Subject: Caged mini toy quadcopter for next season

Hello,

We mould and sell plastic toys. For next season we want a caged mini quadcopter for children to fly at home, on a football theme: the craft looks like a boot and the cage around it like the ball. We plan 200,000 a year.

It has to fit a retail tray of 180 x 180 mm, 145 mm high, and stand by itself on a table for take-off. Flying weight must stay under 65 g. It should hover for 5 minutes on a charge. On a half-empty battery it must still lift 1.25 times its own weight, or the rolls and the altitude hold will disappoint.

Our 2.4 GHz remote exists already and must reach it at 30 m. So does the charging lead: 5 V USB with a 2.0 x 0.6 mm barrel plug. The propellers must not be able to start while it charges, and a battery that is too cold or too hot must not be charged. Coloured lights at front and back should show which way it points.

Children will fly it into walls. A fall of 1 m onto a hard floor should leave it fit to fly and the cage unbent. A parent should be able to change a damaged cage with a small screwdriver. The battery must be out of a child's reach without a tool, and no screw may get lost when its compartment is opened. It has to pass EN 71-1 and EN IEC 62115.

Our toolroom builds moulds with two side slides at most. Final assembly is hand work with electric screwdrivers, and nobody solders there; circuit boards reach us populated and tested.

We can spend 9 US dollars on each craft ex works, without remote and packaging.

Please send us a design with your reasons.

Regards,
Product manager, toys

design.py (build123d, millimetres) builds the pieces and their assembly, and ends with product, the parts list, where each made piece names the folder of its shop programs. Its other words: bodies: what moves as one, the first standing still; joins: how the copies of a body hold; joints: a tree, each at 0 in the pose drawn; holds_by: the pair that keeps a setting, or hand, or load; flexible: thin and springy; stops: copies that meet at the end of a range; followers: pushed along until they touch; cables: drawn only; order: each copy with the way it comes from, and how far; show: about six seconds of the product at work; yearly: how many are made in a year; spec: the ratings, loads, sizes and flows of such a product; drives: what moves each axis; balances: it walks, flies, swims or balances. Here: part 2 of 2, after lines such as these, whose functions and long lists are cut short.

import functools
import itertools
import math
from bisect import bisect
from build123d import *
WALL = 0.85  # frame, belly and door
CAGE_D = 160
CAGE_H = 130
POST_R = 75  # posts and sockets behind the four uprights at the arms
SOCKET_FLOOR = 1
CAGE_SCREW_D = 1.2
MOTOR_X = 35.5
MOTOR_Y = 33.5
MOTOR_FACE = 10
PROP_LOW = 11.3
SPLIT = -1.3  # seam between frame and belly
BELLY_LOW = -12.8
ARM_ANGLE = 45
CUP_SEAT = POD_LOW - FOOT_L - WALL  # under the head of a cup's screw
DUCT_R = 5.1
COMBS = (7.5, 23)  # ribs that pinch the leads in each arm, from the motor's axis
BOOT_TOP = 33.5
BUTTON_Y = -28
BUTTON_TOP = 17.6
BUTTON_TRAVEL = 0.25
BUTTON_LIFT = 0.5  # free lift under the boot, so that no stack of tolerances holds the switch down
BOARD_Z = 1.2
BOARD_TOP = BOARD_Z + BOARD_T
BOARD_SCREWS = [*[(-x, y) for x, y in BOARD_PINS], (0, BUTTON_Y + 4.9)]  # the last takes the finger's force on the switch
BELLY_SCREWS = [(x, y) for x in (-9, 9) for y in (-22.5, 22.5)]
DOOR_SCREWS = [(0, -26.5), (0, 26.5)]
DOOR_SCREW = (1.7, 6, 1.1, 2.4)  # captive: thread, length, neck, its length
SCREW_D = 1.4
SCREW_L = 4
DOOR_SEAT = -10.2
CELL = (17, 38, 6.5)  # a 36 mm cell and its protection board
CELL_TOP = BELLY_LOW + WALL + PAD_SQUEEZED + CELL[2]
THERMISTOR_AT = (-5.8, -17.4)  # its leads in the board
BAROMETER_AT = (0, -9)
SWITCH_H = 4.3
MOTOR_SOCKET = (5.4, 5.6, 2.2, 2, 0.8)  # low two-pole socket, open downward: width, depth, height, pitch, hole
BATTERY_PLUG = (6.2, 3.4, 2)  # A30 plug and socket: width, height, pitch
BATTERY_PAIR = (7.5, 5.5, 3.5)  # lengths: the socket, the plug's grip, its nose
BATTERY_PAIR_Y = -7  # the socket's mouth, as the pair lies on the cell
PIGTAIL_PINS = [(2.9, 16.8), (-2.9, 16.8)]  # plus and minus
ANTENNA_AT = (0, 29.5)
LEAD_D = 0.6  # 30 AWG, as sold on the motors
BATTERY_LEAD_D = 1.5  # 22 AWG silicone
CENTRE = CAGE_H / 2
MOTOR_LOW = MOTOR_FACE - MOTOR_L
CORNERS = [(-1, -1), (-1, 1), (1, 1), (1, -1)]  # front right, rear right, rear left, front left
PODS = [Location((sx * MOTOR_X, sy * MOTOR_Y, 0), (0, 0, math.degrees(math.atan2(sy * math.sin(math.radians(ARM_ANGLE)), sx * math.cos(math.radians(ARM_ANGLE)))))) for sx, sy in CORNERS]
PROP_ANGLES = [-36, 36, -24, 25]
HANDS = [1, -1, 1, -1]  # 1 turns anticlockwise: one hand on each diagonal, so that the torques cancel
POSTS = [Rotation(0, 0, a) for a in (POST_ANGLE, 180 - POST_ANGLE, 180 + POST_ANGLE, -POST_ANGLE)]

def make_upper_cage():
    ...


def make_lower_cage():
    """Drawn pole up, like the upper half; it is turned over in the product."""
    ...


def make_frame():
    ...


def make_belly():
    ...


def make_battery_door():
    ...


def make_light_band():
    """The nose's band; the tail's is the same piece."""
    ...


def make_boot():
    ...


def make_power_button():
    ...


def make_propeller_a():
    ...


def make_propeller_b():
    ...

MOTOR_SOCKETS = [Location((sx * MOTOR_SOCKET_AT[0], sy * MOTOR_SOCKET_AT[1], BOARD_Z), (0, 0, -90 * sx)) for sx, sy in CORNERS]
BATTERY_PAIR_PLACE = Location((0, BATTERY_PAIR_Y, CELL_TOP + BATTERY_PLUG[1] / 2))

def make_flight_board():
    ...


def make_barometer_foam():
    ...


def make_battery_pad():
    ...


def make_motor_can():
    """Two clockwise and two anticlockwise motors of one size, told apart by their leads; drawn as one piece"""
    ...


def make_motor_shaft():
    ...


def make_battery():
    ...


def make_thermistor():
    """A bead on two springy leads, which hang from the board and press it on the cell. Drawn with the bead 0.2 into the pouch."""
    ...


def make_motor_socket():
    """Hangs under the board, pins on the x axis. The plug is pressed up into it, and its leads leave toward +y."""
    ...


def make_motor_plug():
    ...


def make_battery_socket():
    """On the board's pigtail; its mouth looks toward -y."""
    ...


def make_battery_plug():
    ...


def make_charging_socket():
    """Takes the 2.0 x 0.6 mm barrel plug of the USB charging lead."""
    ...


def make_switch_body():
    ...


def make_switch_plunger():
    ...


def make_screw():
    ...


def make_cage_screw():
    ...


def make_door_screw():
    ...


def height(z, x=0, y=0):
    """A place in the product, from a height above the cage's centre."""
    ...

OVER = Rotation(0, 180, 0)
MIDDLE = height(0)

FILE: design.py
if __name__ == "__main__":
    band, can, shaft, prop_a, prop_b, tapping = make_light_band(), make_motor_can(), make_motor_shaft(), make_propeller_a(), make_propeller_b(), make_screw()
    motor_socket, motor_plug, cage_screw, door_screw = make_motor_socket(), make_motor_plug(), make_cage_screw(), make_door_screw()
    hubs = [height(PROP_LOW, sx * MOTOR_X, sy * MOTOR_Y) * Rotation(0, 0, a) for (sx, sy), a in zip(CORNERS, PROP_ANGLES)]
    assembly = Compound(children=[
        MIDDLE * make_frame(),  # Frame-1
        MIDDLE * make_belly(),  # Belly-1
        MIDDLE * make_battery_door(),  # Battery door-1
        MIDDLE * make_boot(),  # Boot-1
        MIDDLE * band,  # Nose light band-1
        MIDDLE * Rotation(0, 0, 180) * band,  # Tail light band-1
        MIDDLE * make_upper_cage(),  # Upper cage-1
        MIDDLE * OVER * make_lower_cage(),  # Lower cage-1
        *[height(MOTOR_FACE) * pod * can for pod in PODS],  # Motor can
        *[height(MOTOR_FACE) * pod * shaft for pod in PODS],  # Motor shaft
        *[hub * prop_a for hub in hubs[1::2]],  # Propeller A
        *[hub * prop_b for hub in hubs[0::2]],  # Propeller B
        height(0, 0, BUTTON_Y) * make_power_button(),  # Power button-1
        height(BOARD_Z) * make_flight_board(),  # Flight board-1
        height(BOARD_TOP, 0, BUTTON_Y) * make_switch_body(),  # Switch body-1
        height(BOARD_TOP, 0, BUTTON_Y) * make_switch_plunger(),  # Switch plunger-1
        height(BOARD_Z) * make_charging_socket(),  # Charging socket-1
        *[MIDDLE * place * motor_socket for place in MOTOR_SOCKETS],  # Motor socket
        *[MIDDLE * place * motor_plug for place in MOTOR_SOCKETS],  # Motor plug
        MIDDLE * BATTERY_PAIR_PLACE * make_battery_socket(),  # Battery socket-1
        MIDDLE * BATTERY_PAIR_PLACE * make_battery_plug(),  # Battery plug-1
        height(BOARD_Z, *THERMISTOR_AT) * make_thermistor(),  # Thermistor-1
        height(BOARD_TOP, *BAROMETER_AT) * make_barometer_foam(),  # Barometer foam-1
        height(CELL_TOP) * make_battery(),  # Battery-1
        height(BELLY_LOW + WALL) * make_battery_pad(),  # Battery pad-1
        *[height(BOARD_Z, x, y) * OVER * tapping for x, y in BOARD_SCREWS],  # Screw
        *[height(BOARD_TOP - WALL, x, y) * OVER * tapping for x, y in BELLY_SCREWS],  # Screw
        *[height(DOOR_SEAT - WALL, x, y) * OVER * door_screw for x, y in DOOR_SCREWS],  # Door screw
        *[MIDDLE * turn * Pos(POST_R, 0, -SOCKET_FLOOR) * OVER * cage_screw for turn in POSTS],  # Cage screw
        *[height(CUP_SEAT) * pod * OVER * cage_screw for pod in PODS],  # Cage screw
    ])


def motor_lead(corner, side, finish):
    """From the brush cap, taut up the can to the first comb, with a bow of slack to the second, and on to the plug."""
    pod, socket_place = MIDDLE * PODS[corner], MIDDLE * MOTOR_SOCKETS[corner]
    y, run, rise, bend = -side * LEAD_D / 2, SPLIT + 2.5, DUCT_R - 0.9, 3 * LEAD_D
    plug_end = socket_place * Pos(side * MOTOR_SOCKET[3] / 2, MOTOR_SOCKET[1] - 0.7, -MOTOR_SOCKET[2] / 2 - 0.25)
    turn, sweep = -math.prod(CORNERS[corner]), math.radians(ARM_ANGLE)
    inward = (-1, 0, 0)
    way = [(pod, (2 * bend - rise, y, MOTOR_LOW + 0.4), BELOW), (pod, (2 * bend - rise, y, MOTOR_LOW), BELOW), (pod, (bend - rise, y, MOTOR_LOW - bend), inward), (pod, (-rise, y, MOTOR_LOW), ABOVE),
           (pod, (-rise, y, SPLIT), ABOVE), (pod, (-rise - 2.5, y, run), inward), (pod, (-COMBS[0] - 1, y, run), inward), (pod, (-sum(COMBS) / 2, y, run + 3), inward),
           (pod, (1 - COMBS[1], y, run - 0.4), inward), (pod, (-COMBS[1] - 1, y, run - 0.4), inward),
           (plug_end, (turn * bend * (1 - math.cos(sweep)), bend * math.sin(sweep), 0), (-turn * math.sin(sweep), -math.cos(sweep), 0)), (plug_end, (0, 0, 0), (0, -1, 0)), (plug_end, (0, -0.8, 0), (0, -1, 0))]
    return cable(LEAD_D, finish, way)


def battery_lead(side, finish):
    """From the cell's front end and back over it to the plug."""
    x, level, top = side * BATTERY_PLUG[2] / 2, CELL_TOP + BATTERY_PLUG[1] / 2, SPLIT + 0.6
    turn, bend = -CELL[1] / 2 - 0.3, 3 * BATTERY_LEAD_D
    way = [(-CELL[1] / 2, top - 2 * bend, (0, -1, 0)), (turn, top - 2 * bend, (0, -1, 0)), (turn - bend, top - bend, ABOVE), (turn, top, (0, 1, 0)), (BATTERY_PAIR_Y - BATTERY_PAIR[1], level, (0, 1, 0))]
    return cable(BATTERY_LEAD_D, finish, [(MIDDLE, (x, y, z), heading) for y, z, heading in way])


def pigtail(side, finish):
    """From the board, forward through the roof's slot to the battery socket. With the cell out it swings down, and the whole socket hangs outside the door."""
    (x, y), level, bend = PIGTAIL_PINS[side < 0], CELL_TOP + BATTERY_PLUG[1] / 2, 3 * BATTERY_LEAD_D
    way = [((x, y, BOARD_TOP), BELOW), ((x, y - bend, BOARD_TOP - bend), (0, -1, 0)), ((side * BATTERY_PLUG[2] / 2, BATTERY_PAIR_Y + BATTERY_PAIR[0], level), (0, -1, 0))]
    return cable(BATTERY_LEAD_D, finish, [(MIDDLE, *stop) for stop in way])


def cable(d, finish, way):
    spot = lambda place, p: (place * Pos(*p)).position
    return {"d": d, "finish": finish, "through": [["craft", list(spot(place, p)), list(spot(place, v) - place.position)] for place, p, v in way]}


def copies(name, *numbers):
    return [f"{name}-{k}" for k in numbers]


FOUR = (1, 2, 3, 4)
ROTORS = ["front right rotor", "rear right rotor", "rear left rotor", "front left rotor"]
PROPS = ["Propeller B-1", "Propeller A-1", "Propeller B-2", "Propeller A-2"]
MOTOR = "coreless motor 7 x 20, shaft 1, 3.7 V, 45000 rpm"
SWITCH = "tactile switch 6 x 6 x 4.3, surface mount, 2.6 N"
BLUE, BLACK, WHITE = "#1668dc plastic", "black plastic", "white plastic"
ABOVE, BELOW = [0, 0, 1], [0, 0, -1]

product = {
    "name": "Caged mini toy quadcopter",
    "yearly": 200000,
    "pieces": {
        "Frame": {"folder": "frame", "material": "PA6", "finish": BLACK},
        "Belly": {"folder": "belly", "material": "PA6", "finish": BLACK},
        "Battery door": {"folder": "battery_door", "material": "PA6", "finish": BLACK},
        "Boot": {"folder": "boot", "material": "ABS", "finish": WHITE},
        "Power button": {"folder": "power_button", "material": "ABS", "finish": WHITE},
        # Both bands are of natural diffusing PC; their finish is the colour in which the red, green and blue LEDs light them
        "Nose light band": {"folder": "light_band", "material": "PC", "finish": "#3fe8f0 plastic"},
        "Tail light band": {"folder": "light_band", "material": "PC", "finish": "#d660e6 plastic"},
        "Upper cage": {"folder": "upper_cage", "material": "PP", "finish": BLUE},
        "Lower cage": {"folder": "lower_cage", "material": "PP", "finish": BLUE},
        "Propeller A": {"folder": "propeller_a", "material": "PA6", "finish": BLACK},
        "Propeller B": {"folder": "propeller_b", "material": "PA6", "finish": BLACK},
        "Flight board": {"folder": "flight_board", "material": "FR4", "finish": "green"},
        "Barometer foam": {"folder": "barometer_foam", "material": "foam", "finish": "black foam"},
        "Battery pad": {"folder": "battery_pad", "material": "foam", "finish": "black foam"},
        "Motor can": {"bought": MOTOR, "material": "steel, nickel plated", "finish": "nickel", "grams": 2.9},
        "Motor shaft": {"bought": MOTOR, "material": "stainless steel", "finish": "steel", "grams": 0.15},
        "Battery": {"bought": "lithium polymer pouch cell 651736, 3.7 V, 300 mAh, 30C, 60C in bursts, with protection board and leads", "material": "foil pouch, lithium polymer", "finish": "silver foil", "grams": 8},
        "Thermistor": {"bought": "NTC bead thermistor 10k, B 3380, insulated leads", "material": "epoxy, copper wire", "finish": BLACK, "grams": 0.03, "flexible": True},
        "Switch body": {"bought": SWITCH, "material": "pa6", "finish": BLACK, "grams": 0.25},
        "Switch plunger": {"bought": SWITCH, "material": "pom", "finish": "grey plastic", "grams": 0.025},
        "Charging socket": {"bought": "DC socket 2.0 x 0.6, 5 V 1 A, board mount", "material": "pa6", "finish": "#f07818 plastic", "grams": 0.3},
        "Motor socket": {"bought": "board socket 2.0 mm, 2 poles, low, top entry, 5 A", "material": "pa6", "finish": WHITE, "grams": 0.08},
        "Motor plug": {"bought": "crimp plug 2.0 mm, 2 poles, keyed, 5 A, delivered on the motor's leads", "material": "pa6", "finish": WHITE, "grams": 0.05},
        "Battery socket": {"bought": "battery socket A30 on a 22 AWG pigtail, 2 poles, 15 A, 30 A in bursts", "material": "pa6", "finish": WHITE, "grams": 0.4},
        "Battery plug": {"bought": "battery plug A30, 2 poles, keyed, 15 A, 30 A in bursts, delivered on the cell's leads", "material": "pa6", "finish": WHITE, "grams": 0.15},
        "Door screw": {"bought": f"captive tapping screw {DOOR_SCREW[0]} x {DOOR_SCREW[1]}, pan head, waisted shank", "material": "steel", "finish": "zinc steel",
                       "threads": [{"male": True, "d": DOOR_SCREW[0], "pitch": -0.6, "from": [0, 0, -DOOR_SCREW[3]], "to": [0, 0, -DOOR_SCREW[1]]}]},
        "Screw": {"bought": f"TAPPING {SCREW_D}x{SCREW_L}"},
        "Cage screw": {"bought": f"TAPPING {CAGE_SCREW_D}x{SCREW_L}"},
    },
    "bodies": {
        "craft": ["Frame-1"],
        **{rotor: [f"Motor shaft-{k}", prop] for k, rotor, prop in zip(FOUR, ROTORS, PROPS)},
        "button": ["Power button-1"],
        "plunger": ["Switch plunger-1"],
    },
    "joins": [
        ["Belly-1", "Frame-1", "snap"],
        ["Boot-1", "Frame-1", "snap"],
        ["Upper cage-1", "Lower cage-1", "snap"],
        # Each can is shut in between two shoulders. Besides the press, a dab of silicone in the pod's slot locks it against turning
        *[[f"Motor can-{k}", "Frame-1", "press"] for k in FOUR],
        *[[f"Motor shaft-{k}", prop, "press"] for k, prop in zip(FOUR, PROPS)],
        *[[part, "Flight board-1", "solder"] for part in ["Switch body-1", "Charging socket-1", "Thermistor-1", *copies("Motor socket", *FOUR)]],
        # The plugs hold by their contacts and friction catches, and pull out again
        *[[f"Motor plug-{k}", f"Motor socket-{k}", "press"] for k in FOUR],
        ["Battery plug-1", "Battery socket-1", "press"],
        ["Battery socket-1", "Battery-1", "rests"],  # the mated pair lies on the cell, in the roof's slot, and comes out with it
        ["Barometer foam-1", "Frame-1", "glue"],  # on the deck, so that no adhesive reaches the sensor's port
        ["Battery pad-1", "Battery door-1", "glue"],
    ],
    "joints": [
        *[{"name": rotor, "type": "hinge", "on": "craft", "moves": rotor, "at": [sx * MOTOR_X, sy * MOTOR_Y, CENTRE + MOTOR_FACE], "axis": ABOVE} for rotor, (sx, sy) in zip(ROTORS, CORNERS)],
        {"name": "power button", "type": "slide", "on": "craft", "moves": "button", "at": [0, BUTTON_Y, CENTRE + BUTTON_TOP], "axis": BELOW, "range": [-BUTTON_LIFT, BUTTON_TRAVEL], "holds_by": "hand"},  # rests on the plunger
        {"name": "switch", "type": "slide", "on": "craft", "moves": "plunger", "at": [0, BUTTON_Y, CENTRE + BOARD_TOP + SWITCH_H], "axis": BELOW, "range": [0, BUTTON_TRAVEL]},
    ],
    "stops": [
        {"joint": "power button", "at": -BUTTON_LIFT, "between": ["Power button-1", "Boot-1"]},
        {"joint": "power button", "at": BUTTON_TRAVEL, "between": ["Power button-1", "Switch plunger-1"]},
        {"joint": "switch", "at": BUTTON_TRAVEL, "between": ["Switch plunger-1", "Switch body-1"]},
    ],
    "followers": [{"joint": "switch", "between": ["Switch plunger-1", "Power button-1"], "toward": -1}],  # the switch's own dome returns it
    "drives": [{"joint": rotor, "by": [f"Motor can-{k}", f"Motor shaft-{k}"], "rated": 0.001, "peak": 0.003, "speed": 192000, "brake": False} for k, rotor in zip(FOUR, ROTORS)],
    "balances": True,
    # VBAT: the cell, 3.7 V, 2.8 A in a hover, 5.6 A at full throttle and under 16 A with all four motors at their peak, through its leads, the A30 plug and the pigtail J1.
    # +2V8: regulator U4 from VBAT, 2.8 V, 40 mA, for controller, inertial sensor, barometer and radio, all on the board; it holds down to 3 V at the cell.
    # VUSB: 5 V, 0.3 A from the charging socket J6 to the charger U5, which charges only while the thermistor on the cell reads 3 to 45 C.
    #   Its status pin lights the nose band red until the cell is full, through Q6, which conducts only on VUSB. Q5 holds U4 off while the lead is in, so that no motor can start.
    # Motors 1 to 4: 1.4 A, 4 A peak each from VBAT, switched low by Q1 to Q4 (5 A), through the 5 A plugs J2 to J5 and two leads in each arm.
    #   Each switch has a 10 milliohm shunt on an analogue input: the controller limits a motor to 4 A, and stops all four if one stays over 2.5 A for 0.2 s (a blocked propeller).
    # Lights: a red, a green and a blue side-firing LED behind each band, from VBAT, each on a 5 V tolerant open-drain output whose pulse width holds it at 4 mA as the cell sags.
    # Power button SW1 carries under 0.1 mA: it enables U4, which the controller then holds on; a long press drops it, and with it all four gates.
    "cables": [
        *[motor_lead(k, side, finish) for k in range(4) for side, finish in zip((-1, 1), ("blue pvc", "red pvc") if k % 2 else ("white pvc", "black pvc"))],
        *[lead(side, finish) for lead in (battery_lead, pigtail) for side, finish in ((1, "red silicone"), (-1, "black silicone"))],
        cable(LEAD_D, "grey pvc", [(MIDDLE, (*ANTENNA_AT, z), ABOVE) for z in (BOARD_TOP, BOOT_TOP - 3)]),  # quarter-wave aerial
    ],
    "order": [
        {"put": ["Frame-1"]},
        *[{"put": [f"Motor can-{k}", f"Motor shaft-{k}"], "from": BELOW, "travel": 30} for k in FOUR],
        {"put": ["Barometer foam-1"], "from": BELOW, "travel": 15},
        {"group": "board", "steps": [
            {"put": ["Flight board-1"]},
            {"put": ["Switch body-1", "Switch plunger-1"], "from": ABOVE, "travel": 10},
            {"put": ["Charging socket-1", "Thermistor-1", *copies("Motor socket", *FOUR)], "from": BELOW, "travel": 10},
        ]},
        {"put": ["@board"], "from": BELOW, "travel": 25},
        {"put": copies("Screw", 1, 2, 3), "from": BELOW, "travel": 15},
        # Each motor's leads are drawn taut up its can and pressed into the arm's two combs; then its plug is pressed into the open socket
        {"put": copies("Motor plug", *FOUR), "from": BELOW, "travel": 10},
        {"put": ["Nose light band-1", "Tail light band-1"], "from": BELOW, "travel": 20},
        {"put": ["Belly-1"], "from": BELOW, "travel": 30},
        {"put": copies("Screw", 4, 5, 6, 7), "from": BELOW, "travel": 25},
        # The socket hangs out of the door on its pigtail. Plug and socket are mated there, between fingers, and go in on the cell's back
        {"group": "battery plug", "steps": [{"put": ["Battery socket-1"]}, {"put": ["Battery plug-1"], "from": [0, -1, 0], "travel": 6}]},
        {"group": "cell", "steps": [{"put": ["Battery-1"]}, {"put": ["@battery plug"], "from": ABOVE, "travel": 6}]},
        {"put": ["@cell"], "from": BELOW, "travel": 25},
        {"group": "door", "steps": [{"put": ["Battery door-1"]}, {"put": ["Battery pad-1"], "from": ABOVE, "travel": 10}]},
        {"put": ["@door"], "from": BELOW, "travel": 20},
        {"put": copies("Door screw", 1, 2), "from": BELOW, "travel": 15},
        {"put": ["Power button-1"], "from": ABOVE, "travel": 15},
        {"put": ["Boot-1"], "from": ABOVE, "travel": 30},
        {"put": PROPS, "from": ABOVE, "travel": 15},
        {"put": ["Lower cage-1"], "from": BELOW, "travel": 40},
        {"put": copies("Cage screw", 5, 6, 7, 8), "from": BELOW, "travel": 10},
        {"put": ["Upper cage-1"], "from": ABOVE, "travel": 50},
        {"put": copies("Cage screw", *FOUR), "from": BELOW, "travel": 30},
    ],
    "show": [
        {"move": {"power button": BUTTON_TRAVEL}, "seconds": 0.4},
        {"move": {"power button": 0}, "light": True, "seconds": 0.4},
        {"move": {rotor: way * 720 for rotor, way in zip(ROTORS, HANDS)}, "seconds": 1.7},
        {"move": {rotor: way * 5040 for rotor, way in zip(ROTORS, HANDS)}, "seconds": 3.5, "steady": True},
    ],
    "spec": {"grams": 49, "size": [CAGE_D, CAGE_D, CAGE_H], "volts": 3.7, "watts": 10.5, "run_hours": 0.09},
}
